**Product:** a brushless synchronous servo motor, 75 mm frame, with a multi-turn absolute encoder and no brake.

**Who needs it**
- Builders of small packaging, handling and laboratory machines, who order single axes from our catalogue.
- They need fast indexing, smooth slow running, and a known position at power-up.

**Performance**
- 1 N m at standstill, 0.8 N m at 6000 rpm, 4 N m peak.
- Amplifier on 400 to 480 V mains; 1960 V insulation test.
- Shaft load: 270 N sideways at mid-shaft, 90 N along the shaft.
- Bearing life: 20,000 h at full speed and full side load.
- Rotor balance G2.5 at 6000 rpm.
- A signal to the amplifier before the winding overheats.

**Must fit**
- IEC 60072-1 face: pilot 60 j6, 2.5 high; M5 bolts through the flange on a 90 mm circle, tightened from the motor's side; M5 threads on a 75 mm circle.
- Smooth shaft end 11 k6 x 23 with an M4 centre thread. Sister motors have keyed shafts of that size.
- Customers' M23 cables: 8-pole power, 17-pole signal, both leaving rearward.

**Size and mass**
- At most 240 mm behind the mounting face, connectors and transit caps included.
- At most 85 mm wide and 120 mm high over the connectors.
- At most 3 kg.

**Surroundings**
- Runs at 0 to 40 °C, stored down to -20 °C.
- Dust and splashing water: IP64.
- Shaft end and connectors protected in transit.

**Service**
- The encoder can be changed without disturbing the bearings.

**Business**
- 1,500 a year.
- Middle-priced: reliability counts for more than the last saving, but tooling must pay back at this volume.
- We are a motor builder with our own machining, winding and assembly. Regular suppliers cover castings, forgings, pressings, profiles, sheet work, mouldings, sintered parts, heat treatment and coatings.

# The design

Stations are measured from the mounting face; "behind" means toward the encoder.

**1. What the shaft load does to two bearings**
- The bearing centres lie 15 and 96 mm behind the face, and the side load acts 11.5 mm ahead of it.
- Front reaction: 270 × (96 + 11.5) / 81 = 358 N. Rear reaction: 358 − 270 = 88 N.
- The front bearing is therefore the larger: a 6202, with a 6001 behind.
- With 7.65 kN rating, the front one lasts (7650 / 358)³ million turns, about 27,000 h at 6000 rpm. With the washer's 80 N it bears 0.56 × 358 + 2.1 × 80 = 368 N: about 25,000 h.
- The shaft is alloy steel 42CrMo4. At the 11 mm root, bending gives 270 × 11.5 / 131 = 24 MPa and 4 N m adds 15 MPa of shear. Trebled for the sharp step, that is √(72² + 3 × 45²) = 106 MPa, against about 300 MPa in fatigue.

**2. Fix the front bearing, float the rear**
- Fixing the rear one instead would let the shaft end move as the aluminium outgrows the steel, by about 0.08 mm over 81 mm and 80 K.
- A steel plate with three M3 screws clamps the front outer ring. The ring stands 0.15 mm proud of its hub, so even one 0.12 mm under width is gripped. A collar and a circlip hold the inner ring.
- The rear ring slides in a 28.02 mm seat. A wave washer loads it with 80 N, and an O-ring in the seat stops it creeping round.

**3. Torque from a 40 mm stack**
- 1 N m at the 19.5 mm bore radius is 51 N over 4,900 mm² of bore: about 10 kPa, reasonable without a fan.
- Six poles and 18 slots give one slot per pole and phase. Nine tooth coils would have shorter ends, but about 13% less torque for the same turns, current and stack. The length limit leaves room for the full-pitch coils.
- Each phase has three coils of 74 turns. 4 N m at 6.5 A is 0.62 N m/A, or about 225 V between phases at 6000 rpm, well below 400 V mains.
- Twelve bought magnets, 2.7 mm thick, sit on a 32 mm core under 0.3 mm of glass bandage. The rotor is 38 mm in a 39 mm bore: 0.5 mm running gap.
- Cogging repeats every 360 / 18 = 20°. Two magnet rows set 10° apart oppose each other, which serves slow running.
- At 6000 rpm a 6 g magnet pulls with 0.006 × 0.0174 × 628² = 41 N on about 285 mm² of glue, or 0.14 MPa. The bandage is the second hold.

**4. Hold the stator without a pin**
- The stack is ground to 65.14 mm and shrunk into a 65 H7 bore. At 180 °C the housing grows 0.24 mm, which leaves 0.10 mm for dropping it in.
- At 120 °C the loosest fit keeps 0.016 mm. Counting only the thinnest 5 mm wall, and a quarter of the squeeze lost in the stack, that is about 2 MPa and 50 N m of grip against 4 N m.
- A bonded slip fit would need less heat, but would put the torque and the heat path through glue.

**5. Reach the mounting bolts past a square body**
- An M5 head on the 90 mm circle reaches in to 40.75 mm radius. The corners of a 75 mm square body are in its way.
- The housing is therefore turned to an 81 mm neck for 56 mm, with a 10 mm run-out radius. The head clears it by 0.25 mm.
- The last 25.5 mm keep their corners, because the cover screws sit at 42.4 mm radius, outside the neck.

**6. Put the connectors behind the encoder**
- The encoder is 56 mm across in a 67 mm cavity. Above it there is at most 5.5 mm, while the power socket and plug hang 20 mm into the cavity. Connectors above the encoder would not fit.
- They stand 171 mm behind the face. To recover length, the rear bearing's hub reaches 11 mm forward, inside the end turns.

**7. Casing pieces for 1,500 a year**
- Housing and cover are hollow extrusions in aluminium 6063-T6. Die casting would need costlier tools, and draft that these straight tubes don't want.
- Flange and shield are turned from aluminium 6061-T6, since their value lies in round, concentric seats.
- The cover's wall is 4 mm, with 5.5 mm channels for four M4 × 90 screws and a 6.5 mm pad so that the inner connector screws end in blind holes.

**8. Keep water out, with metal touching metal**
- O-rings of 1.5 mm cord lie in 1.15 mm deep seats at the flange, cover and connectors: 23% squeeze. The lid's sponge gasket is 1.5 mm in a 1 mm recess.
- An FKM lip seal runs on a track 0.05 mm under bearing size so that the bearing slides over it. The track must be hardened, which isn't in the model yet.

**9. Insulation and wiring**
- Each slot has a liner and a U-shaped wedge of 0.2 mm PET film, lapping by 3.2 mm and standing 2.8 mm out of the stack. The film is usually rated for 130 °C, 10 K below the thermal switch, so it may age before the signal comes. Aramid-polyester laminate, rated for 155 °C, must replace it; that change is still to be drawn.
- Taped end turns lie in three tiers with rings of the same film between them.
- A 140 °C switch in the end winding reports through the encoder's plug and the signal connector.
- Phase leads and switch leads pass the shield in opposite corners. Their slots are open to the edge, so leads go in with plugs fitted. The earth wire has its own screw on the bare shield.
- No cable crosses the moving joint.

**Making**
- Housing, cover: saw the extrusion, machine, paint.
- Flange, shield, shaft, brass balancing rings: turn. The shaft's outside seats are ground in one holding.
- Stator and rotor sheets: progressive dies, 120,000 of each a year; bond as stacks, and grind the stator's outside.
- Liners, wedges, tier rings and gasket: steel-rule dies; the liners and wedges are creased hot.
- Clamp plate, lid: laser cut.
- Shaft cap: moulded in LDPE, with a key pocket so that it also suits the keyed shafts.
- Bought: encoder, connectors, bearings, seals, magnets, wire, switch, screws.

**Assembly and service**
1. Line, wind, tape, wedge and lace the stator; test and impregnate it. Heat the housing and drop it in from the front.
2. Press rings and core on the shaft; glue and band the magnets; balance by drilling the rings.
3. Fit the rear bearing, clamp plate, front bearing and circlip. Screw this rotor into the flange and press in the seal.
4. Guide the rotor into the stator; fit the flange screws, then the shield.
5. Fit grommets, earth wire and encoder, set the encoder's zero to the rotor's field and plug in the thermal switch. Then fit the pre-wired cover. Push in two plugs through its open end and close the lid.
6. To change the encoder: remove the lid, pull the two plugs, take off the cover, then pull the switch's plug. The bearings stay put; the new encoder's zero must be set again.

**Check against the brief**
- 1 / 0.8 / 4 N m: not shown. 1 N m at 1.6 A needs 0.63 N m/A; work that out from the hot magnets' flux, and add turns if it falls short. Heating to be tested.
- 400 to 480 V mains: met at 0.8 N m, about 225 V of 400 V; at 4 N m the inductive drop must be worked out. 1960 V: to be tested on every stator.
- Shaft load: met, 106 of about 300 MPa; about 1 kN of clamping holds the 90 N.
- 20,000 h: met for fatigue, about 25,000 h under side load; grease life to be tested. If 90 N also pulls outward, it adds to the washer's 80 N and life falls to roughly 10,000 h. That stays open: the buyer must say whether both loads last; if so, the front bearing must grow, say to a 6302.
- G2.5: set on each rotor; about 1 g mm a plane.
- Smooth slow running: to be tested.
- Face, shaft end, M23 cables: met in size. The M5 heads clear the neck by only 0.25 mm, so ordinary 10 mm washers don't fit under them, and a bolt 0.4 mm off in its 5.8 mm hole would touch: the neck needs a 0.3 mm relief at each.
- Length behind the face: met, 215.5 of 240 mm. Width: met, 75.2 of 85 mm, over the rating plate. Height: met, 107.4 of 120 mm.
- Mass: met by a sum of the pieces, 2.7 of 3 kg; the 2.5 kg estimate is low. To be weighed.
- IP64 and 0 to 40 °C running: to be tested, with wear of the grease-fed lip at full speed.
- Storage at -20 °C: missed on paper. The tightest shrink fit may reach about 180 MPa locally in the housing, above its 170 MPa minimum yield. It needs a stronger alloy, such as 6082-T6 (250 MPa), then a test.
- Overheating signal: missed as drawn. The switch opens at 140 °C, 10 K above the PET's rating. The laminate would give 155 − 140 = 15 K, less the switch's tolerance and its lag behind the hottest spot, to be tested. Its creasing has to be tried.
- Transit protection: met by three caps. Encoder service: met, the shield keeps its bearing.
- Price and tooling payback: not costed; to be done before any tool is ordered.
- Also open: only 1.5 mm of metal lies between the flange-screw threads and the neck, so their tightening torque must be proved, and the shaft turns freely when power is off, so a raised load would drop. The catalogue must therefore state, if the buyer agrees, that an axis that can fall needs a spring-applied brake on the driven side, sized for its load; it costs the customer money and room.

design.py (build123d, millimetres) builds the pieces and their assembly, and ends with product, the parts list, where each made piece names the folder of its shop programs. Its other words: bodies: what moves as one, the first standing still; joins: how the copies of a body hold; joints: a tree, each at 0 in the pose drawn; flexible: thin and springy; cables: drawn only; order: each copy with the way it comes from, and how far; show: about six seconds of the product at work; stands: false if it is held, hung or bolted down; mounted: what a wall, door or bench holds; yearly: how many are made in a year; spec: the ratings, loads, sizes and flows of such a product; drives: what moves each axis; tools: tool points with their payload; tolerances: datums, sizes and fits that matter, by piece. Part 1 of 2:

FILE: design.py
"""Synchronous servo motor, 75 mm frame: 1 N m at standstill, 6000 rpm, six poles, multi-turn encoder, no brake.

X runs along the shaft and is 0 at the flange face. A piece that lies on the axis is built along its own Z, with its Y upward.
"""
import math

from build123d import *


# Body
BODY = 75
AXIS_Z = BODY / 2
BODY_CHAMFER = 8
BODY_EDGE_R = 0.5
FLANGE_T = 10.5
HOUSING_L = 91.5
COVER_L = 88
LID_T = 2
NECK_D, NECK_L, NECK_R = 81, 56, 10
SEAM_BREAK = 0.25
LEAD_IN = 0.5
EDGE_BREAK = 0.3
LABEL_SIDE, LABEL_R, LABEL_T, LABEL_X = 27, 1.5, 0.2, -13

# Flange face: IEC 60072-1, pilot 60 j6 with FT75 threads, and through holes on 90
FLANGE_CORNER_D = 100
FLANGE_CHAMFER = 0.6
PILOT_D, PILOT_H = 60, 2.5
PILOT_J6 = [-0.007, 0.012]
RECESS_D, RECESS_DEPTH = 46, 3
MOUNT_PCD, MOUNT_HOLE_D = 90, 5.8
THREAD_PCD, MOUNT_THREAD = 75, 5
MOUNT_ANGLE = 45
FLANGE_SCREW_PCD, FLANGE_SCREW_ANGLE = 74, 57
HEAD_BORE_D, FLANGE_HEAD_DEPTH = 7.5, 4.6
HOLE_CHAMFER = 0.4

# Shaft end: IEC 60072-1, 11 k6 x 23, with a DIN 332 centre thread
SHAFT_END_D, SHAFT_END_L = 11, 23
SHAFT_END_K6 = [0, 0.012]  # ground to the middle of k6
CENTRE_THREAD, CENTRE_TAP, CENTRE_DRILL, CENTRE_SINK_D = 4, 10, 14, 5.6

# Threads: pitch, clearance hole, and the head of ISO 4762 (diameter, key)
PITCH = {2.5: 0.45, 3: 0.5, 4: 0.7, 5: 0.8}
CLEARANCE = {2.5: 2.9, 3: 3.4, 4: 4.5, 5: 5.5}
SOCKET_HEAD = {2.5: (4.5, 2), 3: (5.5, 2.5), 4: (7, 3), 5: (8.5, 4)}
SUNK_HEAD_D = 6.72  # ISO 10642, M3
DRILL_POINT = 140

# Fits, on diameter
BEARING_PRESS = 0.01  # k5 journals
BEARING_FLOAT = 0.02
SPIGOT_PLAY = 0.04
STATOR_SHRINK = 0.14  # in an H7 bore heated to 180 C; it stays tight until the thermal switch opens
CORE_PRESS, RING_PRESS = 0.03, 0.05  # on the shaft; a brass ring, bored H7, stays tight at 120 C
SEAL_PRESS, SEAL_LIP_PRESS, SEAL_TRACK_UNDER = 0.2, 0.6, 0.05  # the bearing passes over the track without touching it
DOWEL_D, DOWEL_L, DOWEL_PRESS, DOWEL_PLAY, DOWEL_IN, DOWEL_DRILL = 3, 8, 0.02, 0.03, 5, 7

# Front bearing 6202 (ISO 15), its clamp plate, its circlip (DIN 471) and the lip seal (DIN 3760)
FRONT_BORE, FRONT_OD, FRONT_W, FRONT_RING_D = 15, 35, 11, 21.4
FRONT_BEARING_X = -9.5
RING_PROUD = 0.15  # of the hub, so that the plate clamps even the narrowest ring (11 - 0.12)
CLAMP_T, CLAMP_OD, CLAMP_EAR_R, CLAMP_BLEND, CLAMP_SCREW_R, CLAMP_SCREW_ANGLES = 2.5, 42, 6, 4, 23, (90, 210, 330)
SHAFT_CLIP_GROOVE, SHAFT_CLIP_T, SHAFT_CLIP_W, SHAFT_CLIP_LUG = 14.3, 1, 2.2, 3.6
CLIP_PLAY = 0.1
SEAL_OD, SEAL_W, SEAL_X = 24, 5, -2.5
SEAL_STOP_D, SEAL_STOP_T, BEARING_RELIEF_D = 22.8, 1, 30
FRONT_HUB_D, FRONT_HUB_X = 54, FRONT_BEARING_X - FRONT_W + RING_PROUD
FRONT_SPIGOT_L, FRONT_POCKET_R, FRONT_POCKET_W, FRONT_POCKET_ARC, FRONT_POCKET_X = 6, 25, 8, 84, -6
ORING_CORD, ORING_GROOVE_W, ORING_GROOVE_DEPTH = 1.5, 2, 1.15

# Stator: 18 slots, a single-layer winding with its end turns in three tiers
STATOR_OD, STATOR_BORE, SHEET_T, SHEETS = 65, 39, 0.5, 80
STACK_X = -41
STACK_L = SHEETS * SHEET_T
SLOTS, POLES = 18, 6
SLOT_ANGLE = 360 / SLOTS
STATOR_TURN = 170  # the slot in which phase U starts
TOOTH_W, SLOT_MOUTH, SLOT_TOP_R, SLOT_BOTTOM_R, SLOT_CORNER_R, SLOT_TOP_CORNER_R = 3.5, 1.8, 20.6, 27, 0.8, 0.25
STACK_NOTCH_D, STACK_NOTCH_R, STACK_NOTCH_ANGLE = 4.2, 33.9, 50  # behind a tooth; it clocks the stack in winder and shrinking fixture
FILM_T, FILM_OVERHANG, LINER_TOP_R, WEDGE_LAP, WEDGE_BEND_R = 0.2, 2.8, 20.85, 3.2, 0.3
COIL_IN_R, COIL_NECK_R, END_TURN_R, COIL_OUT_R, END_TURN_CORNER_R = SLOT_TOP_R + FILM_T, 25, 25.3, 30, 1  # pressed to size in a die
TIER_START, TIER_H, LINK_D, CORD_T, CORD_W = 3, 4, 0.8, 0.4, 1.5
TAPE_T, TAPE_ARC, SLEEVE_START, SLEEVE_L = 0.2, 48, 0.5, 17
SWITCH_L, SWITCH_W, SWITCH_H, SWITCH_WALL, SWITCH_LAP = 13, 5.5, 3, 0.5, 2.5
CRIMP_L, STAR_CRIMP_W, SPLICE_W = 8, 4.5, 2.5
PHASE_D, EARTH_D, TAIL_D, SWITCH_LEAD_D = 1.5, 1.8, 0.7, 1.2  # wires over their insulation
FRONT_BORE_D, REAR_BORE_D = 66, 64  # the housing's registers

# Rotor
CORE_OD, CORE_BORE, RIB_W, RIB_H, RIB_R = 32, 17, 1.8, 1, 0.3
MAGNET_T, MAGNET_L, MAGNET_ARC, BANDAGE_T = 2.7, 19.6, 52, 0.3
SKEW = SLOT_ANGLE / 2  # between the two rows of magnets; with their arc it cancels the cogging
RING_OD, RING_T = 36, 3
CORRECTION_D, CORRECTION_DEPTH, CORRECTION_R = 3, 1.5, 14.5
COLLAR_D, REAR_SHOULDER_D = 20, 15

# Rear bearing 6001 (ISO 15) and its shield
REAR_BORE, REAR_OD, REAR_W, REAR_RING_D = 12, 28, 8, 17.1
REAR_BEARING_X = -92  # ahead of the encoder's taper, which swells the shaft
WASHER_ID, WASHER_OD, WASHER_T, WASHER_ROOM, WASHER_PRESS, WASHER_WAVES = 21, 27, 0.6, 1.8, 0.2, 3
SHIELD_T, SHIELD_SPIGOT_L, SHIELD_HUB_D, SHIELD_HUB_L, SHIELD_HOLE_D = 8, 3, 36, 11, 20
CREEP_GROOVE_D = 30.6  # its O-ring keeps the floating ring from turning in the hot aluminium
SHIELD_POCKET_D, SHIELD_WEB, SHIELD_PLAY = 58, 3, 0.1  # play a side in the cover's milled mouth
SHIELD_SCREW_R, SHIELD_SCREW_ANGLE = 35, 28
WAY_R, POWER_WAY_ANGLE, SWITCH_WAY_ANGLE = 29.5, 225, 45  # the phases and the switch's leads pass in opposite corners
WAY_D, WAY_POCKET_D, WAY_SLOT_W = 7, 11, 3
GROMMET_BORE, GROMMET_LIP_D, GROMMET_LIP_T, GROMMET_PRESS = 3.2, 9, 1.2, 0.2
EARTH_AT, SHIELD_TAP, SHIELD_DRILL = (-13, -29.3), 5.8, 6.6

# Cover: a hollow extrusion
COVER_WALL, CAVITY_DIAGONAL, CAVITY_R, PAD_W, PAD_WALL = 4, 36, 5, 18, 6.5
MOUTH_STOCK, MOUTH_DEPTH = 0.5, 12  # milled out of the cavity for the shield
COVER_SCREW_PITCH, COVER_HEAD_DEPTH, CHANNEL_D = 60, 5.5, 5.5  # 0.75 a side round the screws, for the extrusion's scatter
LID_SCREW_AT = (34, 24)
GASKET_SEAT = (36, 37.8, 6.5)  # half width, diagonal, corner radius; all screws lie outside it
GASKET_T, GASKET_DEPTH, GASKET_PLAY = 1.5, 1, 0.2  # sponge, squeezed by a third when the lid sits on the cover
WIRE_HOLE_D, FOOT_SEAL_D = 16, 22
BUSH_WALL, BUSH_RIM_D, BUSH_RIM_T, BUSH_PLAY = 1, 18, 1, 0.2
POWER_SOCKET_L, POWER_PLUG_D, POWER_PLUG_IN, POWER_PLUG_H, SOCKET_PRESS = 16, 12, 8, 7, 0.06
LATCH_W, LATCH_T, LATCH_BARB, LATCH_AT = 4, 1, 0.5, 2
RATING_PLATE, RATING_PLATE_X = (50, 30), -140

# Angled receptacles, M23 x 1
CONNECTOR_X, CONNECTOR_Y = -171, 15.5
FOOT, FOOT_T, FOOT_SCREW, FOOT_SCREW_PITCH = 25, 2.6, 2.5, 20
STEM_W, STEM_BEHIND, BARREL_D, BARREL_Z, BARREL_L = 22, 11.5, 24.5, 18.4, 22
NOSE_AHEAD, NOSE_FLANK = 12.3, [(11.6, 3.6), (8.3, 8.3), (3.5, 11.8), (-2, 13)]
RIDGE_W, RIDGE_FOOT_W, RIDGE_H = 10, 15, 13.6
SIDE_RIB_W, SIDE_RIB_H, SCREW_WAY_D = 4.5, 0.4, 5.6
SCALLOP_D, SCALLOP_H = 8.5, 11
MOUTH_THREAD, MOUTH_L, MOUTH_BORE, ELBOW_BORE, INSERT_SINK, INSERT_L, PIN_L = 23, 19, 19, 12, 2, 11, 9
DUST_CAP_D, DUST_CAP_L, RIM_D, RIM_T, RIM_FLUTES = 24.8, 22.5, 28, 3, 36
DUST_CAP_CHAMFER, RIM_BLEND = 0.6, 0.7
EYE_D, EYE_AT, EYE_ANGLE = 10, 10.5, 55

# Encoder: 1:10 taper, central M5 screw at 4 N m, two spring wings on 64
TAPER_D, TAPER_L, TAPER = 9.25, 10, 0.1
ENCODER_THREAD, ENCODER_TAP, ENCODER_DRILL, ENCODER_SCREW_L, ENCODER_SCREW_SEAT = 5, 23, 27, 50, 31
ENCODER_D, ENCODER_GAP, ENCODER_BODY_L, ENCODER_CAP_L, ENCODER_SHAFT_D = 56, 3, 32, 10, 12
WING_PITCH, WING_ANGLE, WING_W, WING_T = 64, 135, 10, 0.5
BOARD_D, BOARD_T, SOCKET_H, PLUG_H, PLUG_GRIP = 52, 1.6, 5, 5, 0.06
SOCKET_AT, SOCKET_SIZE = (CONNECTOR_Y, 6), (4.5, 12)  # 14 poles, for the harness
SWITCH_SOCKET_AT, SWITCH_SOCKET_SIZE = (0, 18), (4, 5)  # 2 poles, which the board passes on to the harness

# Shaft cap
CAP_WALL, CAP_GRIP, CAP_L, CAP_DRAFT, CAP_TURN = 0.9, 0.3, 24.8, 0.5, 6
CAP_POCKET_W, CAP_POCKET_R, CAP_POCKET_L = 4.2, 6.8, 21
CAP_TAB_R, CAP_TAB_T, CAP_TAB_FROM, CAP_TAB_ARC, CAP_RIB_ANGLE = 15, 1.2, 105, 55, 80
CAP_RIB_L, CAP_RIB_H, CAP_RIB_W, CAP_END_R = 12, 1.3, 1, 0.45
CAP_BLEND = 1.1
CAP_REEDS, CAP_REED_FROM, CAP_REED_PITCH, CAP_REED_W, CAP_REED_H = 5, 122, 6, 0.3, 0.15

# Stations along the axis
HOUSING_X = -FLANGE_T
SEAM_X = HOUSING_X - HOUSING_L
COVER_END_X = SEAM_X - COVER_L
STACK_MIDDLE_X = STACK_X - STACK_L / 2
STACK_END_X = STACK_X - STACK_L
SHAFT_TAIL_X = SEAM_X - SHIELD_T
FRONT_COLLAR_X = FRONT_BEARING_X - FRONT_W
TIER_STARTS = [TIER_START + tier * (TIER_H + FILM_T) for tier in range(3)]
END_TURN_H = TIER_STARTS[-1] + TIER_H


def polar(r, angle):
    return r * math.cos(math.radians(angle)), r * math.sin(math.radians(angle))


def four_round(pcd, angle):
    return [polar(pcd / 2, angle + 90 * k) for k in range(4)]


def four_mirrored(x, y):
    return [(x, y), (-x, y), (-x, -y), (x, -y)]


MOUNT_HOLES = four_round(MOUNT_PCD, MOUNT_ANGLE)
MOUNT_THREADS = four_round(THREAD_PCD, MOUNT_ANGLE)
FLANGE_SCREWS = four_round(FLANGE_SCREW_PCD, FLANGE_SCREW_ANGLE)
FRONT_DOWEL = polar(FLANGE_SCREW_PCD / 2, -FLANGE_SCREW_ANGLE)
SHIELD_SCREWS = four_mirrored(*polar(SHIELD_SCREW_R, SHIELD_SCREW_ANGLE))
REAR_DOWEL = polar(SHIELD_SCREW_R, SHIELD_SCREW_ANGLE - 90)
COVER_SCREWS = four_mirrored(COVER_SCREW_PITCH / 2, COVER_SCREW_PITCH / 2)
LID_SCREWS = four_mirrored(*LID_SCREW_AT)
WING_SCREWS = four_round(WING_PITCH, WING_ANGLE)[::2]
CLAMP_SCREWS = [polar(CLAMP_SCREW_R, angle) for angle in CLAMP_SCREW_ANGLES]
WAY_ANGLES = (POWER_WAY_ANGLE, SWITCH_WAY_ANGLE)
WAYS = [polar(WAY_R, angle) for angle in WAY_ANGLES]
FOOT_SCREWS = four_mirrored(FOOT_SCREW_PITCH / 2, FOOT_SCREW_PITCH / 2)
CONNECTOR_SIDES = (-CONNECTOR_Y, CONNECTOR_Y)  # power, feedback
# Tapped holes: thread, depth of the thread, depth of the drill
FLANGE_SCREW_HOLE = (4, 12, 15)
COVER_SCREW_HOLE = (4, 10, 13)
SHIELD_SCREW_HOLE = (3, 10, 12)
CLAMP_SCREW_HOLE = (3, 9, 11)
LID_SCREW_HOLE = (3, 8, 10)
FOOT_SCREW_HOLE = (FOOT_SCREW, 4.2, 5)  # blind, so that no water follows the thread


def chamfered(corners):
    """A chain of (r, z) corners; a third number chamfers that corner."""
    points = []
    for before, corner, after in zip([corners[-1], *corners], corners, [*corners[1:], corners[0]]):
        if len(corner) == 2:
            points.append(corner)
            continue
        for other in (before, after):
            share = corner[2] / math.dist(corner[:2], other[:2])
            points.append(tuple(c + (o - c) * share for c, o in zip(corner[:2], other)))
    return points


def half_section(corners):
    """The sketch that is revolved about Z."""
    with BuildSketch(Plane.XZ) as sketch:
        with BuildLine():
            Polyline(chamfered(corners), close=True)
        make_face()
    return sketch.sketch


def octagon(half, diagonal):
    """Corners of a square with its corners cut off; both sizes are from the axis to a flat."""
    short = diagonal * math.sqrt(2) - half
    return [(half, -short), (half, short), (short, half), (-short, half), (-half, short), (-half, -short), (-short, -half), (short, -half)]


def rounded_octagon(half, diagonal, radius):
    with BuildSketch() as sketch:
        Polygon(*octagon(half, diagonal), align=None)
        fillet(sketch.vertices(), radius)
    return sketch.sketch


BODY_OUTLINE = (BODY / 2, (BODY - BODY_CHAMFER) / math.sqrt(2), BODY_EDGE_R)


def cavity_outline(offset=0):
    """The cover's cavity, grown by an offset: half width, diagonal, corner radius."""
    return BODY / 2 - COVER_WALL + offset, CAVITY_DIAGONAL + offset, CAVITY_R + offset


def point_length(d):
    return d / 2 / math.tan(math.radians(DRILL_POINT / 2))


def drilled_hole(d, depth):
    """The room of a blind hole, from z = 0 downward."""
    with BuildPart() as hole:
        revolve(half_section([(0, 0), (d / 2, 0), (d / 2, -depth), (0, -depth - point_length(d))]), Axis.Z)
    return hole.part


def tapped_hole(thread, tap_depth, drill_depth):
    """The room of a blind tapped hole, from z = 0 downward."""
    core = thread - PITCH[thread]
    with BuildPart() as hole:
        revolve(half_section([(0, 0), (thread / 2, 0), (thread / 2, -tap_depth), (core / 2, -tap_depth), (core / 2, -drill_depth),
                              (0, -drill_depth - point_length(core))]), Axis.Z)
    return hole.part


def from_behind(points, z):
    """Places for holes that enter a rear face."""
    return [Location((x, y, z), (180, 0, 0)) for x, y in points]


# ---------------------------------------------------------------- Casing

SPIGOT_R = (FRONT_BORE_D - SPIGOT_PLAY) / 2
ORING_X = HOUSING_X - FRONT_SPIGOT_L / 2
ORING_ROOT_R = FRONT_BORE_D / 2 - ORING_GROOVE_DEPTH
FLANGE_FRONT = [(SEAL_STOP_D / 2, SEAL_X - SEAL_W), (SEAL_OD / 2, SEAL_X - SEAL_W), (SEAL_OD / 2, PILOT_H - RECESS_DEPTH, LEAD_IN),
                (RECESS_D / 2, PILOT_H - RECESS_DEPTH), (RECESS_D / 2, PILOT_H, LEAD_IN), (PILOT_D / 2, PILOT_H, LEAD_IN), (PILOT_D / 2, 0),
                (FLANGE_CORNER_D / 2, 0), (FLANGE_CORNER_D / 2, HOUSING_X)]
FLANGE_REAR = [(SPIGOT_R, HOUSING_X), (SPIGOT_R, ORING_X + ORING_GROOVE_W / 2), (ORING_ROOT_R, ORING_X + ORING_GROOVE_W / 2),
               (ORING_ROOT_R, ORING_X - ORING_GROOVE_W / 2), (SPIGOT_R, ORING_X - ORING_GROOVE_W / 2),
               (SPIGOT_R, HOUSING_X - FRONT_SPIGOT_L, LEAD_IN), (FRONT_HUB_D / 2, HOUSING_X - FRONT_SPIGOT_L),
               (FRONT_HUB_D / 2, FRONT_HUB_X, EDGE_BREAK), (FRONT_OD / 2, FRONT_HUB_X, LEAD_IN),
               (FRONT_OD / 2, FRONT_BEARING_X), (BEARING_RELIEF_D / 2, FRONT_BEARING_X), (BEARING_RELIEF_D / 2, SEAL_X - SEAL_W - SEAL_STOP_T),
               (SEAL_STOP_D / 2, SEAL_X - SEAL_W - SEAL_STOP_T)]
FRONT_POCKET_STARTS = [angle + (360 / len(CLAMP_SCREWS) - FRONT_POCKET_ARC) / 2 for angle in CLAMP_SCREW_ANGLES]


def make_front_flange():
    with BuildPart() as flange:
        revolve(half_section(FLANGE_FRONT + FLANGE_REAR), Axis.Z)
        Box(BODY, BODY, -2 * FRONT_HUB_X + 2, mode=Mode.INTERSECT)
        face = flange.faces().filter_by(Plane.XY).filter_by_position(Axis.Z, 0, 0)[0]
        chamfer(face.outer_wire().edges(), FLANGE_CHAMFER)
        with BuildSketch(Plane.XY.offset(FRONT_POCKET_X)):  # pockets between the lugs for the clamp plate
            for start in FRONT_POCKET_STARTS:
                with BuildLine(mode=Mode.PRIVATE):
                    arc = CenterArc((0, 0), FRONT_POCKET_R, start, FRONT_POCKET_ARC)
                SlotArc(arc, FRONT_POCKET_W)
        extrude(amount=FRONT_HUB_X, mode=Mode.SUBTRACT)
        with Locations(*from_behind(CLAMP_SCREWS, FRONT_HUB_X)):
            add(tapped_hole(*CLAMP_SCREW_HOLE), mode=Mode.SUBTRACT)
        with Locations(*MOUNT_HOLES):
            CounterSinkHole(MOUNT_HOLE_D / 2, MOUNT_HOLE_D / 2 + HOLE_CHAMFER, FLANGE_T, 90)
        with Locations(*MOUNT_THREADS):
            CounterSinkHole(MOUNT_THREAD / 2, MOUNT_THREAD / 2 + HOLE_CHAMFER / 2, FLANGE_T, 90)
        with Locations(*FLANGE_SCREWS):
            Hole(CLEARANCE[4] / 2, FLANGE_T)
            CounterSinkHole(HEAD_BORE_D / 2, HEAD_BORE_D / 2 + HOLE_CHAMFER, FLANGE_HEAD_DEPTH, 90)
        with Locations(*from_behind([FRONT_DOWEL], HOUSING_X)):
            add(drilled_hole(DOWEL_D + DOWEL_PLAY, DOWEL_IN), mode=Mode.SUBTRACT)
    return flange.part


def clamp_outline(offset=0):
    """A disc with an ear for each screw."""
    with BuildSketch() as outline:
        Circle(CLAMP_OD / 2 + offset)
        with Locations(*CLAMP_SCREWS):
            Circle(CLAMP_EAR_R + offset)
        roots = [corner for corner in outline.vertices() if any(abs(math.dist((corner.X, corner.Y), ear) - CLAMP_EAR_R - offset) < 1e-4 for ear in CLAMP_SCREWS)
                 and abs(math.hypot(corner.X, corner.Y) - CLAMP_OD / 2 - offset) < 1e-4]
        fillet(roots, CLAMP_BLEND - offset)
    return outline.sketch


def make_clamp_plate():
    """It holds the front bearing's outer ring against its shoulder with about 1 kN; z = 0 lies on the ring."""
    with BuildPart() as plate:
        extrude(clamp_outline(), -CLAMP_T)
        Hole(BEARING_RELIEF_D / 2)
        with Locations(*from_behind(CLAMP_SCREWS, -CLAMP_T)):
            CounterSinkHole(CLEARANCE[3] / 2, SUNK_HEAD_D / 2, CLAMP_T, 90)
    return plate.part


ORING_LEAD = (0.4, 1.1)  # 20 degrees
HOUSING_BORE = [(FRONT_BORE_D / 2 + ORING_LEAD[0], 0), (FRONT_BORE_D / 2, -ORING_LEAD[1]), (FRONT_BORE_D / 2, STACK_X - HOUSING_X + 2 * LEAD_IN),
                (STATOR_OD / 2, STACK_X - HOUSING_X), (STATOR_OD / 2, STACK_END_X - HOUSING_X), (REAR_BORE_D / 2, STACK_END_X - HOUSING_X),
                (REAR_BORE_D / 2, -HOUSING_L + EDGE_BREAK), (REAR_BORE_D / 2 + EDGE_BREAK, -HOUSING_L)]


def make_stator_housing():
    with BuildPart() as housing:
        extrude(rounded_octagon(*BODY_OUTLINE), -HOUSING_L)
        chamfer(housing.faces().sort_by(Axis.Z)[0].edges(), SEAM_BREAK)
        with BuildSketch(Plane.XZ) as neck:  # turned away, so that a key reaches the mounting bolts
            with Locations((NECK_D / 2, 0)):
                Rectangle(2 * NECK_R, NECK_L + NECK_R, align=(Align.MIN, Align.MAX))
            fillet(neck.vertices().group_by(Axis.Y)[0].sort_by(Axis.X)[0], NECK_R)
        revolve(axis=Axis.Z, mode=Mode.SUBTRACT)
        revolve(half_section([(0, 0), *HOUSING_BORE, (0, -HOUSING_L)]), Axis.Z, mode=Mode.SUBTRACT)
        with Locations(*FLANGE_SCREWS):
            add(tapped_hole(*FLANGE_SCREW_HOLE), mode=Mode.SUBTRACT)
        with Locations(*from_behind(COVER_SCREWS, -HOUSING_L)):
            add(tapped_hole(*COVER_SCREW_HOLE), mode=Mode.SUBTRACT)
        with Locations(*from_behind(SHIELD_SCREWS, -HOUSING_L)):
            add(tapped_hole(*SHIELD_SCREW_HOLE), mode=Mode.SUBTRACT)
        with Locations(FRONT_DOWEL, *from_behind([REAR_DOWEL], -HOUSING_L)):
            add(drilled_hole(DOWEL_D - DOWEL_PRESS, DOWEL_DRILL), mode=Mode.SUBTRACT)
    return housing.part


SHIELD_BLANK_D = 80
SHIELD_SEAT_Z = REAR_BEARING_X - REAR_W - WASHER_ROOM - SEAM_X
SHIELD_OUTSIDE = [(SHIELD_HUB_D / 2, SHIELD_HUB_L, LEAD_IN), (SHIELD_HUB_D / 2, SHIELD_SPIGOT_L),
                  ((REAR_BORE_D - SPIGOT_PLAY) / 2, SHIELD_SPIGOT_L, LEAD_IN), ((REAR_BORE_D - SPIGOT_PLAY) / 2, 0), (SHIELD_BLANK_D / 2, 0)]
REAR_SEAT_R, CREEP_RING_Z = (REAR_OD + BEARING_FLOAT) / 2, REAR_BEARING_X - REAR_W / 2 - SEAM_X
SHIELD_INSIDE = [(SHIELD_HOLE_D / 2, -SHIELD_T), (SHIELD_HOLE_D / 2, SHIELD_SEAT_Z), (REAR_SEAT_R, SHIELD_SEAT_Z),
                 (REAR_SEAT_R, CREEP_RING_Z - ORING_GROOVE_W / 2), (CREEP_GROOVE_D / 2, CREEP_RING_Z - ORING_GROOVE_W / 2),
                 (CREEP_GROOVE_D / 2, CREEP_RING_Z + ORING_GROOVE_W / 2), (REAR_SEAT_R, CREEP_RING_Z + ORING_GROOVE_W / 2), (REAR_SEAT_R, SHIELD_HUB_L, LEAD_IN)]
COLLAR_OFFSET = MOUTH_STOCK - SHIELD_PLAY


def make_rear_shield():
    with BuildPart() as shield:
        revolve(half_section([*SHIELD_OUTSIDE, (SHIELD_BLANK_D / 2, -SHIELD_T), *SHIELD_INSIDE]), Axis.Z)
        extrude(rounded_octagon(*cavity_outline(COLLAR_OFFSET)), SHIELD_HUB_L, both=True, mode=Mode.INTERSECT)  # pilot for the cover
        chamfer(shield.faces().sort_by(Axis.Z)[0].outer_wire().edges(), LEAD_IN)
        with BuildSketch(Plane.XY.offset(SHIELD_WEB - SHIELD_T)):
            Circle(SHIELD_POCKET_D / 2)
            Circle(SHIELD_HUB_D / 2, mode=Mode.SUBTRACT)
            with Locations(*WAYS):
                Circle(WAY_POCKET_D / 2)
        extrude(amount=2 * SHIELD_T, mode=Mode.SUBTRACT)
        with BuildSketch():  # seats of the grommets; the leads are laid in from outside, with their plugs on
            with PolarLocations(WAY_R, len(WAYS), start_angle=SWITCH_WAY_ANGLE):
                Circle(WAY_D / 2)
                Rectangle(SHIELD_T + WAY_D, WAY_SLOT_W, align=(Align.MIN, Align.CENTER))
        extrude(amount=SHIELD_T, both=True, mode=Mode.SUBTRACT)
        with BuildSketch():
            with Locations(*SHIELD_SCREWS):
                Circle(CLEARANCE[3] / 2)
            with Locations(REAR_DOWEL):
                Circle((DOWEL_D + DOWEL_PLAY) / 2)
        extrude(amount=-SHIELD_T, mode=Mode.SUBTRACT)
        with Locations(*from_behind([*WING_SCREWS, EARTH_AT], -SHIELD_T)):
            add(tapped_hole(3, SHIELD_TAP, SHIELD_DRILL), mode=Mode.SUBTRACT)
    return shield.part


def make_grommet():
    """z = 0 is the shield's rear face."""
    inside, waist, lip = GROMMET_BORE / 2, (WAY_D + GROMMET_PRESS) / 2, GROMMET_LIP_D / 2
    with BuildPart() as grommet:
        revolve(half_section([(inside, -GROMMET_LIP_T, LEAD_IN), (lip, -GROMMET_LIP_T, LEAD_IN), (lip, 0), (waist, 0), (waist, SHIELD_WEB), (lip, SHIELD_WEB),
                              (lip, SHIELD_WEB + GROMMET_LIP_T, 1), (inside, SHIELD_WEB + GROMMET_LIP_T, LEAD_IN)]), Axis.Z)
    return grommet.part


def cover_section():
    """The extrusion: even walls, a screw channel in each corner and a pad under the connectors."""
    outside, cavity = rounded_octagon(*BODY_OUTLINE), rounded_octagon(*cavity_outline())
    with BuildSketch() as pad:
        with Locations((0, BODY / 2 - PAD_WALL)):
            Trapezoid(PAD_W + 2 * PAD_WALL, PAD_WALL, 45, rotation=180, align=(Align.CENTER, Align.MAX))
        fillet(pad.vertices().group_by(Axis.Y)[0], COVER_WALL)
    with BuildSketch() as section:
        add(outside)
        add(cavity, mode=Mode.SUBTRACT)
        add(pad.sketch)
        with Locations(*COVER_SCREWS):
            Circle(CHANNEL_D / 2, mode=Mode.SUBTRACT)
    return section.sketch


REBATE_OFFSET = COLLAR_OFFSET + ORING_GROOVE_W
COVER_TOP = Plane(origin=(0, BODY / 2, CONNECTOR_X - SEAM_X), x_dir=(1, 0, 0), z_dir=(0, 1, 0))
FOOT_HOLES = [(side + y, x) for side in CONNECTOR_SIDES for x, y in FOOT_SCREWS]


def make_rear_cover():
    with BuildPart() as cover:
        extrude(cover_section(), -COVER_L)
        chamfer([edge for face in cover.faces().filter_by(Plane.XY) for edge in face.outer_wire().edges()], SEAM_BREAK)
        extrude(rounded_octagon(*cavity_outline(MOUTH_STOCK)), -MOUTH_DEPTH, mode=Mode.SUBTRACT)
        extrude(rounded_octagon(*cavity_outline(REBATE_OFFSET)), -ORING_GROOVE_DEPTH, mode=Mode.SUBTRACT)  # for the O-ring round the shield
        extrude(Plane.XY.offset(-COVER_L) * rounded_octagon(*GASKET_SEAT), GASKET_DEPTH, mode=Mode.SUBTRACT)
        with Locations(*from_behind(COVER_SCREWS, -COVER_L)):
            Hole(HEAD_BORE_D / 2, COVER_HEAD_DEPTH)
        with Locations(*from_behind(LID_SCREWS, -COVER_L)):
            add(tapped_hole(*LID_SCREW_HOLE), mode=Mode.SUBTRACT)
        with Locations(COVER_TOP):
            with Locations(*[(side, 0) for side in CONNECTOR_SIDES]):
                CounterBoreHole(WIRE_HOLE_D / 2, FOOT_SEAL_D / 2, ORING_GROOVE_DEPTH, 2 * PAD_WALL)
            with Locations(*FOOT_HOLES):
                add(tapped_hole(*FOOT_SCREW_HOLE), mode=Mode.SUBTRACT)
    return cover.part


def make_lid():
    with BuildPart() as lid:
        extrude(rounded_octagon(*BODY_OUTLINE), LID_T)
        with Locations(*LID_SCREWS):
            Hole(CLEARANCE[3] / 2)
    return lid.part


GASKET_OUTSIDE = tuple(size - GASKET_PLAY for size in GASKET_SEAT)
GASKET_INSIDE = cavity_outline(-1.5)


def make_lid_gasket():
    with BuildPart() as gasket:
        extrude(rounded_octagon(*GASKET_OUTSIDE), GASKET_T)
        extrude(rounded_octagon(*GASKET_INSIDE), GASKET_T, mode=Mode.SUBTRACT)
    return gasket.part


def make_warning_label():
    with BuildPart() as label:
        with BuildSketch() as outline:
            Polygon((0, -LABEL_SIDE / 2), (0, LABEL_SIDE / 2), (-LABEL_SIDE * math.sin(math.radians(60)), 0), align=None)
            fillet(outline.vertices(), LABEL_R)
        extrude(amount=LABEL_T)
    return label.part


def make_rating_plate():
    with BuildPart() as plate:
        with BuildSketch():
            RectangleRounded(*RATING_PLATE, LABEL_R)
        extrude(amount=LABEL_T)
    return plate.part


# ---------------------------------------------------------------- Stator


def slot_half_width(r, inset=0):
    """Half the width of a slot between two parallel-sided teeth."""
    half = math.radians(SLOT_ANGLE / 2)
    return r * math.tan(half) - (TOOTH_W / 2 + inset) / math.cos(half)


def slot_shape(top, inset, top_corner=0):
    """A slot along X from the radius top outward, less an inset at its flanks and bottom."""
    bottom = SLOT_BOTTOM_R - inset
    with BuildSketch() as slot:
        Polygon((top, -slot_half_width(top, inset)), (bottom, -slot_half_width(bottom, inset)),
                (bottom, slot_half_width(bottom, inset)), (top, slot_half_width(top, inset)), align=None)
        fillet(slot.vertices().group_by(Axis.X)[-1], SLOT_CORNER_R - inset)
        if top_corner:
            fillet(slot.vertices().group_by(Axis.X)[0], top_corner)
    return slot.sketch


STACK_NOTCH_AT = polar(STACK_NOTCH_R, STACK_NOTCH_ANGLE)


def make_stator_lamination():
    slot = slot_shape(SLOT_TOP_R, 0, SLOT_TOP_CORNER_R)
    with BuildPart() as sheet:
        with BuildSketch():
            Circle((STATOR_OD + STATOR_SHRINK) / 2)
            Circle(STATOR_BORE / 2, mode=Mode.SUBTRACT)
            with PolarLocations(0, SLOTS):
                add(slot, mode=Mode.SUBTRACT)
                Rectangle(SLOT_TOP_R, SLOT_MOUTH, align=(Align.MIN, Align.CENTER), mode=Mode.SUBTRACT)
            with Locations(STACK_NOTCH_AT):
                Circle(STACK_NOTCH_D / 2, mode=Mode.SUBTRACT)
        extrude(amount=SHEET_T)
    return sheet.part


LINER_L = STACK_L + 2 * FILM_OVERHANG
WEDGE_TIP_R = LINER_TOP_R + WEDGE_LAP


def make_slot_liner():
    """Creased film; its legs run up to the corners under the tooth tips."""
    with BuildPart() as liner:
        extrude(slot_shape(LINER_TOP_R, 0), LINER_L / 2, both=True)
        extrude(slot_shape(SLOT_TOP_R, FILM_T), LINER_L / 2, both=True, mode=Mode.SUBTRACT)
    return liner.part


def make_slot_wedge():
    """A U of film on the tooth tips; its legs lie inside the liner's and lap them by 3 mm."""
    with BuildPart() as wedge:
        extrude(slot_shape(SLOT_TOP_R, FILM_T, WEDGE_BEND_R + FILM_T), LINER_L / 2, both=True)
        extrude(slot_shape(COIL_IN_R, 2 * FILM_T, WEDGE_BEND_R), LINER_L / 2, both=True, mode=Mode.SUBTRACT)
        split(bisect_by=Plane.YZ.offset(WEDGE_TIP_R), keep=Keep.BOTTOM)
    return wedge.part


COIL_SPAN, LEG_SHORT = 360 / POLES, 0.2
TIER_R, TIER_W = (END_TURN_R + COIL_OUT_R) / 2, COIL_OUT_R - END_TURN_R


def coil_side(outer):
    """What liner and wedge leave of a slot, out to a radius."""
    under_wedge, beyond = slot_shape(COIL_IN_R, 2 * FILM_T, WEDGE_BEND_R), slot_shape(WEDGE_TIP_R, FILM_T)
    with BuildSketch() as side:
        add(under_wedge)
        add(beyond)
        Circle(outer, mode=Mode.INTERSECT)
    return side.sketch


def make_phase_winding(tier):
    """Three coils of 74 turns in series. The end turns bend out over the yoke, each phase in a tier of its own."""
    middle, height = STACK_L / 2 + TIER_STARTS[tier] + TIER_H / 2, TIER_H - 2 * TAPE_T
    link_r = TIER_R if tier < 2 else COIL_IN_R + LINK_D * 0.6
    overlap = SLOT_ANGLE / 4
    in_slot, necked = coil_side(STATOR_OD / 2), coil_side(COIL_NECK_R)
    with BuildPart() as half_coil:
        with BuildSketch(Plane.XZ.rotated((0, 0, -overlap))):  # end turn
            with Locations((TIER_R, middle)):
                RectangleRounded(TIER_W, height, END_TURN_CORNER_R)
        revolve(axis=Axis.Z, revolution_arc=COIL_SPAN + 2 * overlap)
        for side, length in ((in_slot, LINER_L / 2), (necked, middle + height / 2 - LEG_SHORT)):  # coil sides, gathered where they leave the liners
            with BuildSketch():
                with PolarLocations(0, 2, angular_range=2 * COIL_SPAN):
                    add(side)
            extrude(amount=length)
        with PolarLocations((WEDGE_TIP_R + TIER_R) / 2, 2, angular_range=2 * COIL_SPAN):  # knees
            with Locations((0, 0, middle)):
                Box(TIER_R - WEDGE_TIP_R - LEG_SHORT, 2 * slot_half_width(WEDGE_TIP_R, 2 * FILM_T), height - 3 * LEG_SHORT)
        mirror(about=Plane.XY)
    with BuildPart() as phase:
        with PolarLocations(0, POLES // 2):
            add(half_coil.part)
        for start in (COIL_SPAN, 3 * COIL_SPAN):  # the wire runs on, in glass sleeving, from the end of one coil to the start of the next
            with BuildSketch(Plane.XZ.rotated((0, 0, start))):
                with Locations((link_r, -middle)):
                    Circle(LINK_D / 2)
            revolve(axis=Axis.Z, revolution_arc=COIL_SPAN)
    return phase.part


def make_phase_tape():
    """Half-lapped round an end turn from knee to knee; it ends 3.7 mm past the other phases' coil sides, which cross it."""
    with BuildPart() as tape:
        with BuildSketch(Plane.XZ.rotated((0, 0, (COIL_SPAN - TAPE_ARC) / 2))):
            with Locations((TIER_R, 0)):
                RectangleRounded(TIER_W + 2 * TAPE_T, TIER_H, END_TURN_CORNER_R + TAPE_T)
                RectangleRounded(TIER_W, TIER_H - 2 * TAPE_T, END_TURN_CORNER_R, mode=Mode.SUBTRACT)
        revolve(axis=Axis.Z, revolution_arc=TAPE_ARC)
    return tape.part


TAPED_IN_R, TAPED_OUT_R = END_TURN_R - TAPE_T, COIL_OUT_R + TAPE_T


def make_phase_separator():
    """It lies between two tiers, and covers their knees."""
    with BuildPart() as separator:
        with BuildSketch():
            Circle(TAPED_OUT_R)
            Circle(TAPED_IN_R, mode=Mode.SUBTRACT)
        extrude(amount=FILM_T)
    return separator.part


def make_end_turn_sleeve():
    """Two turns of tape, wound over the lacing before impregnation; it passes the housing's shoulder with 1.2 mm a side."""
    with BuildPart() as sleeve:
        with BuildSketch(Plane.XY.offset(SLEEVE_START)):
            Circle(TAPED_OUT_R + CORD_T + TAPE_T)
            Circle(TAPED_OUT_R + CORD_T, mode=Mode.SUBTRACT)
        extrude(amount=SLEEVE_L)
    return sleeve.part


HITCH_ANGLES = [SLOT_ANGLE / 2 + 2 * SLOT_ANGLE * k for k in range(SLOTS // 2)]
WIRES_UNDER_HITCH = [TAIL_D, TAIL_D, PHASE_D, 0, 0, 0, 0, 0, TAIL_D]  # at the rear end, from phase U's start on


def make_lacing(wires):
    """One flat cord, hitched round the end turns, and the wires that lie on them, at every second tooth; z = 0 is the stack's face."""
    width, arc = TAPED_OUT_R - COIL_IN_R, math.degrees(CORD_W / TAPED_OUT_R)
    with BuildPart() as lacing:
        with BuildSketch(Plane.XY.offset(TIER_START)):
            Circle(TIER_R + CORD_W)
            Circle(TIER_R, mode=Mode.SUBTRACT)
        extrude(amount=-CORD_T)
        for angle, wire in zip(HITCH_ANGLES, wires):
            height = END_TURN_H + wire - TIER_START
            with BuildSketch(Plane.XZ.rotated((0, 0, -angle - arc / 2))):
                with Locations((COIL_IN_R + width / 2, TIER_START + height / 2)):
                    RectangleRounded(width + 2 * CORD_T, height + 2 * CORD_T, 2 * CORD_T)
                    RectangleRounded(width, height, CORD_T, mode=Mode.SUBTRACT)
            revolve(axis=Axis.Z, revolution_arc=arc)
    return lacing.part


SWITCH_SLEEVE_L = SWITCH_WALL + SWITCH_L + SWITCH_LAP
SWITCH_SECTION = Plane.XZ.offset(SWITCH_SLEEVE_L / 2 - SWITCH_WALL)


def make_thermal_switch():
    with BuildPart() as switch:
        with BuildSketch(SWITCH_SECTION):
            RectangleRounded(SWITCH_W, SWITCH_H, 0.6)
        extrude(amount=-SWITCH_L)
    return switch.part


def make_switch_sleeve():
    """Reinforced insulation: two films, closed at one end; the way from the switch round the open end to bare winding is over 7 mm."""
    with BuildPart() as sleeve:
        with BuildSketch(Plane.XZ):
            RectangleRounded(SWITCH_W + 2 * SWITCH_WALL, SWITCH_H + 2 * SWITCH_WALL, 0.6 + SWITCH_WALL)
        extrude(amount=SWITCH_SLEEVE_L / 2, both=True)
        with BuildSketch(SWITCH_SECTION):
            RectangleRounded(SWITCH_W, SWITCH_H, 0.6)
        extrude(amount=-SWITCH_SLEEVE_L, mode=Mode.SUBTRACT)
    return sleeve.part


def make_crimp(width):  # with its insulating cap
    with BuildPart() as crimp:
        with BuildSketch(Plane.XZ):
            RectangleRounded(width, TIER_H, 0.4)
        extrude(amount=CRIMP_L / 2, both=True)
    return crimp.part


# ---------------------------------------------------------------- Rotor

CORE_SEAT_X = STACK_X + RING_T
REAR_RING_X = STACK_END_X - RING_T
CORE_SEAT_END_X = REAR_RING_X - 2 * LEAD_IN
FRONT_JOURNAL_R, REAR_JOURNAL_R = (FRONT_BORE + BEARING_PRESS) / 2, (REAR_BORE + BEARING_PRESS) / 2
CORE_SEAT_R, SEAL_TRACK_R = (CORE_BORE + CORE_PRESS) / 2, (FRONT_BORE - SEAL_TRACK_UNDER) / 2
SHAFT_CLIP_X = FRONT_BEARING_X + SHAFT_CLIP_T + CLIP_PLAY
SHAFT_FRONT = [(0, SHAFT_END_L), (SHAFT_END_D / 2, SHAFT_END_L, LEAD_IN), (SHAFT_END_D / 2, 0), (SEAL_TRACK_R, 0, LEAD_IN),
               (SEAL_TRACK_R, SHAFT_CLIP_X), (SHAFT_CLIP_GROOVE / 2, SHAFT_CLIP_X), (SHAFT_CLIP_GROOVE / 2, FRONT_BEARING_X),
               (FRONT_JOURNAL_R, FRONT_BEARING_X), (FRONT_JOURNAL_R, FRONT_COLLAR_X), (COLLAR_D / 2, FRONT_COLLAR_X, EDGE_BREAK)]
SHAFT_REAR = [(COLLAR_D / 2, CORE_SEAT_X, EDGE_BREAK), (CORE_SEAT_R, CORE_SEAT_X), (CORE_SEAT_R, CORE_SEAT_END_X, LEAD_IN),
              (REAR_SHOULDER_D / 2, CORE_SEAT_END_X), (REAR_SHOULDER_D / 2, REAR_BEARING_X, EDGE_BREAK), (REAR_JOURNAL_R, REAR_BEARING_X),
              (REAR_JOURNAL_R, SHAFT_TAIL_X, EDGE_BREAK), (0, SHAFT_TAIL_X)]
TAPER_END_D = TAPER_D - TAPER * TAPER_L


def make_shaft():
    with BuildPart() as shaft:
        revolve(half_section(SHAFT_FRONT + SHAFT_REAR), Axis.Z)
        with Locations((0, 0, SHAFT_END_L)):
            add(tapped_hole(CENTRE_THREAD, CENTRE_TAP, CENTRE_DRILL), mode=Mode.SUBTRACT)
            CounterSinkHole(CENTRE_THREAD / 2, CENTRE_SINK_D / 2, CENTRE_TAP, 90)
        with Locations(*from_behind([(0, 0)], SHAFT_TAIL_X)):  # encoder seat
            add(tapped_hole(ENCODER_THREAD, ENCODER_TAP, ENCODER_DRILL), mode=Mode.SUBTRACT)
            Cone(TAPER_END_D / 2, TAPER_D / 2, TAPER_L, align=(Align.CENTER, Align.CENTER, Align.MAX), mode=Mode.SUBTRACT)
    return shaft.part


def make_rotor_lamination():
    """It has no keyway, so that the core is in balance; the ribs clock it on the stacking mandrel, the rear half turned by the skew."""
    with BuildPart() as sheet:
        with BuildSketch():
            Circle(CORE_OD / 2)
            with PolarLocations(CORE_OD / 2, POLES, start_angle=180 / POLES):  # ribs that space the magnets
                RectangleRounded(2 * RIB_H, RIB_W, RIB_R)
            Circle(CORE_BORE / 2, mode=Mode.SUBTRACT)
        extrude(amount=SHEET_T)
    return sheet.part


RING_BORE = CORE_BORE + CORE_PRESS - RING_PRESS
RING_SECTION = [(RING_BORE / 2, 0, EDGE_BREAK), (RING_OD / 2, 0, EDGE_BREAK), (RING_OD / 2, RING_T, EDGE_BREAK), (RING_BORE / 2, RING_T, EDGE_BREAK)]


def make_balancing_ring():
    """The finished rotor is balanced in two planes to G2.5 at 6000 rpm (ISO 21940-11), 1 g mm a plane; a hole takes off 1.5 g mm."""
    with BuildPart() as ring:
        revolve(half_section(RING_SECTION), Axis.Z)
        with Locations((CORRECTION_R, 0, RING_T)):
            add(drilled_hole(CORRECTION_D, CORRECTION_DEPTH), mode=Mode.SUBTRACT)
    return ring.part


def make_magnet():
    with BuildPart() as magnet:
        with BuildSketch(Plane.XZ.rotated((0, 0, -MAGNET_ARC / 2))):
            with Locations((CORE_OD / 2, 0)):
                Rectangle(MAGNET_T, MAGNET_L, align=(Align.MIN, Align.CENTER))
        revolve(axis=Axis.Z, revolution_arc=MAGNET_ARC)
    return magnet.part


def make_bandage():
    with BuildPart() as bandage:
        with BuildSketch():
            Circle(CORE_OD / 2 + MAGNET_T + BANDAGE_T)
            Circle(CORE_OD / 2 + MAGNET_T, mode=Mode.SUBTRACT)
        extrude(amount=STACK_L)
    return bandage.part

def cap_body(wall):
    """The shaft cap's room (wall 0) or its outside: a drafted sleeve with a pocket for the key of keyed shafts."""
    lean = math.tan(math.radians(CAP_DRAFT))
    length, radius = CAP_L - CAP_WALL + wall, (SHAFT_END_D - CAP_GRIP) / 2 + wall
    width, pocket_l = CAP_POCKET_W / 2 + wall, CAP_POCKET_L + wall
    with BuildPart() as body:
        Cone(radius + lean * (CAP_L - CAP_WALL), radius - lean * wall, length, align=(Align.CENTER, Align.CENTER, Align.MIN))
        with BuildSketch(Plane.YZ):
            with BuildLine():
                Polyline((width, pocket_l - width), (width + lean * pocket_l, 0), (-width - lean * pocket_l, 0), (-width, pocket_l - width))
                ThreePointArc((-width, pocket_l - width), (0, pocket_l), (width, pocket_l - width))
            make_face()
        extrude(amount=-BODY)
        Cone(CAP_POCKET_R + wall + lean * length, CAP_POCKET_R + wall, length, align=(Align.CENTER, Align.CENTER, Align.MIN), mode=Mode.INTERSECT)
        fillet(body.faces().sort_by(Axis.Z)[-1].edges(), CAP_END_R + wall / 4)
    return body.part


def cap_outside():
    sleeve_r = SHAFT_END_D / 2 + CAP_WALL
    tip_r = sleeve_r - CAP_GRIP / 2
    root_r = tip_r + math.tan(math.radians(CAP_DRAFT)) * (CAP_L - CAP_WALL)
    sleeve = cap_body(CAP_WALL)
    with BuildPart() as outside:
        add(sleeve)
        with BuildSketch(Plane.XZ.rotated((0, 0, CAP_TAB_FROM))):  # pull tab
            Polygon((0, 0), (CAP_TAB_R, 0), (CAP_TAB_R - 0.1, CAP_TAB_T), (0, CAP_TAB_T), align=None)
        revolve(axis=Axis.Z, revolution_arc=CAP_TAB_ARC)
        with BuildSketch(Plane.XZ.rotated((0, 0, CAP_RIB_ANGLE))):  # rib
            Polygon((0, 0), (sleeve_r + CAP_RIB_H, 0), (sleeve_r - 0.3, CAP_RIB_L), (0, CAP_RIB_L), align=None)
        extrude(amount=CAP_RIB_W / 2, both=True)
        with BuildSketch(Plane.XZ.rotated((0, 0, CAP_RIB_ANGLE))):  # blend at the tab's root
            Polygon((0, 0), (root_r + CAP_BLEND, 0), (root_r + CAP_BLEND - 0.1, CAP_TAB_T - 0.1), (root_r - 0.1, CAP_TAB_T + CAP_BLEND), (0, CAP_TAB_T + CAP_BLEND), align=None)
        revolve(axis=Axis.Z, revolution_arc=CAP_TAB_FROM + CAP_TAB_ARC - CAP_RIB_ANGLE)
        for reed in range(CAP_REEDS):  # fine ribs for the fingers, beside the key's pocket
            with BuildSketch(Plane.XZ.rotated((0, 0, CAP_REED_FROM + reed * CAP_REED_PITCH))):
                Polygon((0, 0), (root_r + CAP_REED_H, 0), (tip_r + CAP_REED_H, CAP_L - 2 * CAP_WALL), (tip_r - 0.1, CAP_L - CAP_WALL), (0, CAP_L - CAP_WALL), align=None)
            extrude(amount=CAP_REED_W / 2, both=True)
    return outside.part


def make_shaft_cap():
    outside, room = cap_outside(), cap_body(0)
    with BuildPart() as cap:
        add(outside)
        add(room, mode=Mode.SUBTRACT)
    return cap.part


# ---------------------------------------------------------------- Connectors: the foot stands on z = 0, the mouth points to -X

BARREL_END = Plane(origin=(-BARREL_L, 0, BARREL_Z), x_dir=(0, 1, 0), z_dir=(1, 0, 0))


def make_connector_shell():
    with BuildPart() as shell:
        with BuildSketch(BARREL_END):
            Circle(BARREL_D / 2)
            Rectangle(BARREL_D + 2 * SIDE_RIB_H, SIDE_RIB_W)
            Polygon((RIDGE_FOOT_W / 2, RIDGE_H - 4), (RIDGE_W / 2, RIDGE_H), (-RIDGE_W / 2, RIDGE_H), (-RIDGE_FOOT_W / 2, RIDGE_H - 4), align=None)
        extrude(amount=BARREL_L + NOSE_AHEAD + 1)
        with BuildSketch():  # stem
            with Locations(((NOSE_AHEAD + 1 - STEM_BEHIND) / 2, 0)):
                Ellipse((NOSE_AHEAD + 1 + STEM_BEHIND) / 2, STEM_W / 2)
        extrude(amount=BARREL_Z)
        with BuildSketch():  # rounded nose
            with BuildLine():
                nose = Spline(*[(x, -y) for x, y in NOSE_FLANK[::-1]], (NOSE_AHEAD, 0), *NOSE_FLANK)
                Polyline(nose @ 1, (-BODY, BARREL_D), (-BODY, -BARREL_D), nose @ 0)
            make_face()
        extrude(amount=BODY, mode=Mode.INTERSECT)
        with BuildSketch():  # ways down to the rear screws
            with Locations(*[(x, math.copysign(abs(y) + 2, y)) for x, y in FOOT_SCREWS[1:3]]):
                SlotCenterToCenter(4, SCREW_WAY_D, rotation=90)
        extrude(amount=BODY, mode=Mode.SUBTRACT)
        with Locations(FOOT_SCREWS[0], FOOT_SCREWS[3]):  # scallops round the front screws
            Cone(SCALLOP_D / 2, SOCKET_HEAD[FOOT_SCREW][0] / 2, SCALLOP_H, align=(Align.CENTER, Align.CENTER, Align.MIN), mode=Mode.SUBTRACT)
        with BuildSketch():
            RectangleRounded(FOOT, FOOT, (FOOT - FOOT_SCREW_PITCH) / 2)
            with Locations(*FOOT_SCREWS):
                Circle(CLEARANCE[FOOT_SCREW] / 2, mode=Mode.SUBTRACT)
        extrude(amount=FOOT_T)
        with BuildSketch(BARREL_END):
            Circle(MOUTH_THREAD / 2)
        extrude(amount=-MOUTH_L)
        with BuildSketch(BARREL_END.offset(INSERT_SINK)):  # seat of the insert
            Circle(MOUTH_BORE / 2)
        extrude(amount=-MOUTH_L - INSERT_SINK, mode=Mode.SUBTRACT)
        with BuildSketch(BARREL_END):  # way for the wires
            SlotOverall(ELBOW_BORE + 4, ELBOW_BORE, rotation=90)
        extrude(amount=BARREL_L, mode=Mode.SUBTRACT)
        Cylinder(WIRE_HOLE_D / 2, BARREL_Z + ELBOW_BORE / 2 + 2.5, align=(Align.CENTER, Align.CENTER, Align.MIN), mode=Mode.SUBTRACT)
    return shell.part


PIN_U, PIN_EARTH, PIN_V, PIN_W = 1, 2, 3, 4  # the large pins of the M23 power insert, clockwise as seen into its mouth
POWER_PINS = [(2, [polar(4.5, angle) for angle in (315, 45, 135, 225)]), (1, [polar(7, angle) for angle in (0, 90, 180, 270)])]
FEEDBACK_PINS = [(1, [polar(6.5, 360 / 11 * k) for k in range(11)] + [polar(3.3, 72 * k) for k in range(5)] + [(0, 0)])]


def make_contact_insert(pins):
    with BuildPart() as insert:
        Cylinder(MOUTH_BORE / 2, INSERT_L, align=(Align.CENTER, Align.CENTER, Align.MAX))
        with BuildSketch(Plane.XY.offset(-INSERT_L)):
            for d, places in pins:
                with Locations(*places):
                    Circle(d / 2)
        extrude(amount=-PIN_L)
    return insert.part


def make_dust_cap():
    with BuildPart() as cap:
        revolve(half_section([(0, 0), (DUST_CAP_D / 2, 0, DUST_CAP_CHAMFER), (DUST_CAP_D / 2, RIM_T + RIM_BLEND - DUST_CAP_L),
                              (DUST_CAP_D / 2 + RIM_BLEND, RIM_T - DUST_CAP_L), (0, RIM_T - DUST_CAP_L)]), Axis.Z)
        with BuildSketch(Plane.XY.offset(-DUST_CAP_L)):
            Circle(RIM_D / 2)
            with PolarLocations(RIM_D / 2 + 0.45, RIM_FLUTES):
                Circle(0.85, mode=Mode.SUBTRACT)
            with Locations(polar(EYE_AT, EYE_ANGLE)):
                Circle(EYE_D / 2)
        extrude(amount=RIM_T)
        Hole(MOUTH_THREAD / 2, MOUTH_L)
    return cap.part


def make_wire_bush():
    """Its rim lies in the cover's counterbore, inside the O-ring, and is shut in by the connector's foot."""
    inside, outside, end = WIRE_HOLE_D / 2 - BUSH_WALL, (WIRE_HOLE_D - BUSH_PLAY) / 2, ORING_GROOVE_DEPTH - PAD_WALL
    with BuildPart() as bush:
        revolve(half_section([(inside, BUSH_RIM_T, EDGE_BREAK), (BUSH_RIM_D / 2, BUSH_RIM_T), (BUSH_RIM_D / 2, 0), (outside, 0),
                              (outside, end, EDGE_BREAK), (inside, end, EDGE_BREAK)]), Axis.Z)
    return bush.part


def power_plug_outline():
    """Round, with a key on one side."""
    with BuildSketch(Plane.XY.offset(-POWER_SOCKET_L)) as outline:
        Circle(POWER_PLUG_D / 2)
        with Locations((POWER_PLUG_D / 2, 0)):
            Rectangle(1.6, 2)
    return outline.sketch


def make_power_socket():
    """It ends the power connector's short loom. Its rim is shut in like the bush's, and its mouth points down into the cover."""
    outside, groove = (WIRE_HOLE_D + SOCKET_PRESS) / 2, LATCH_AT - POWER_SOCKET_L
    with BuildPart() as socket:
        revolve(half_section([(0, BUSH_RIM_T), (BUSH_RIM_D / 2, BUSH_RIM_T), (BUSH_RIM_D / 2, 0), (outside, 0), (outside, groove + 2 * LATCH_T),
                              (outside - LATCH_BARB, groove + 2 * LATCH_T), (outside - LATCH_BARB, groove), (outside, groove),
                              (outside, -POWER_SOCKET_L, LEAD_IN), (0, -POWER_SOCKET_L)]), Axis.Z)
        extrude(power_plug_outline(), POWER_PLUG_IN, mode=Mode.SUBTRACT)
    return socket.part


def make_power_plug():
    """It ends the three phase leads and the earth wire; its latch faces the lid."""
    arm, end, groove = -(WIRE_HOLE_D + SOCKET_PRESS) / 2, -POWER_SOCKET_L - POWER_PLUG_H, LATCH_AT - POWER_SOCKET_L
    with BuildPart() as plug:
        extrude(power_plug_outline(), POWER_PLUG_IN)
        chamfer(plug.faces().sort_by(Axis.Z)[-1].edges(), EDGE_BREAK)
        with Locations((0, 0, end)):  # grip
            Cylinder(POWER_PLUG_D / 2 + LATCH_T, POWER_PLUG_H, align=(Align.CENTER, Align.CENTER, Align.MIN))
        with BuildSketch(Plane.XZ):  # latch
            Polygon((0, end), (0, end + LATCH_T), (arm - 0.1, end + LATCH_T), (arm - 0.1, groove), (arm + LATCH_BARB - 0.05, groove),
                    (arm - 0.1, groove + 1.5 * LATCH_T), (arm - 0.1 - LATCH_T, groove + 1.5 * LATCH_T), (arm - 0.1 - LATCH_T, end), align=None)
        extrude(amount=LATCH_W / 2, both=True)
    return plug.part


# ---------------------------------------------------------------- Encoder: z = 0 is the shield's rear face

ENCODER_BACK = -ENCODER_GAP - ENCODER_BODY_L
BOARD_BACK = ENCODER_BACK - 1 - BOARD_T


def make_encoder_body():
    with BuildPart() as body:
        revolve(half_section([(ENCODER_SHAFT_D / 2 + 0.1, -ENCODER_GAP), (ENCODER_D / 2, -ENCODER_GAP, 1), (ENCODER_D / 2, ENCODER_BACK),
                              (BOARD_D / 2, ENCODER_BACK), (BOARD_D / 2, ENCODER_BACK - 1), (BOARD_D / 2 - 2, ENCODER_BACK - 1),
                              (BOARD_D / 2 - 2, ENCODER_BACK + 2), (ENCODER_SHAFT_D / 2 + 0.1, ENCODER_BACK + 2)]), Axis.Z)
        with BuildSketch():  # spring wings
            RectangleRounded(WING_PITCH + 6, WING_W, 2)
            Rectangle(ENCODER_D - 8, WING_W, mode=Mode.SUBTRACT)
            with GridLocations(WING_PITCH, 0, 2, 1):
                Circle(CLEARANCE[3] / 2, mode=Mode.SUBTRACT)
        extrude(amount=-WING_T)
        with BuildSketch():
            with GridLocations(ENCODER_D - 8 + WING_T, 0, 2, 1):
                Rectangle(WING_T, WING_W)
        extrude(amount=-ENCODER_GAP)
    return body.part
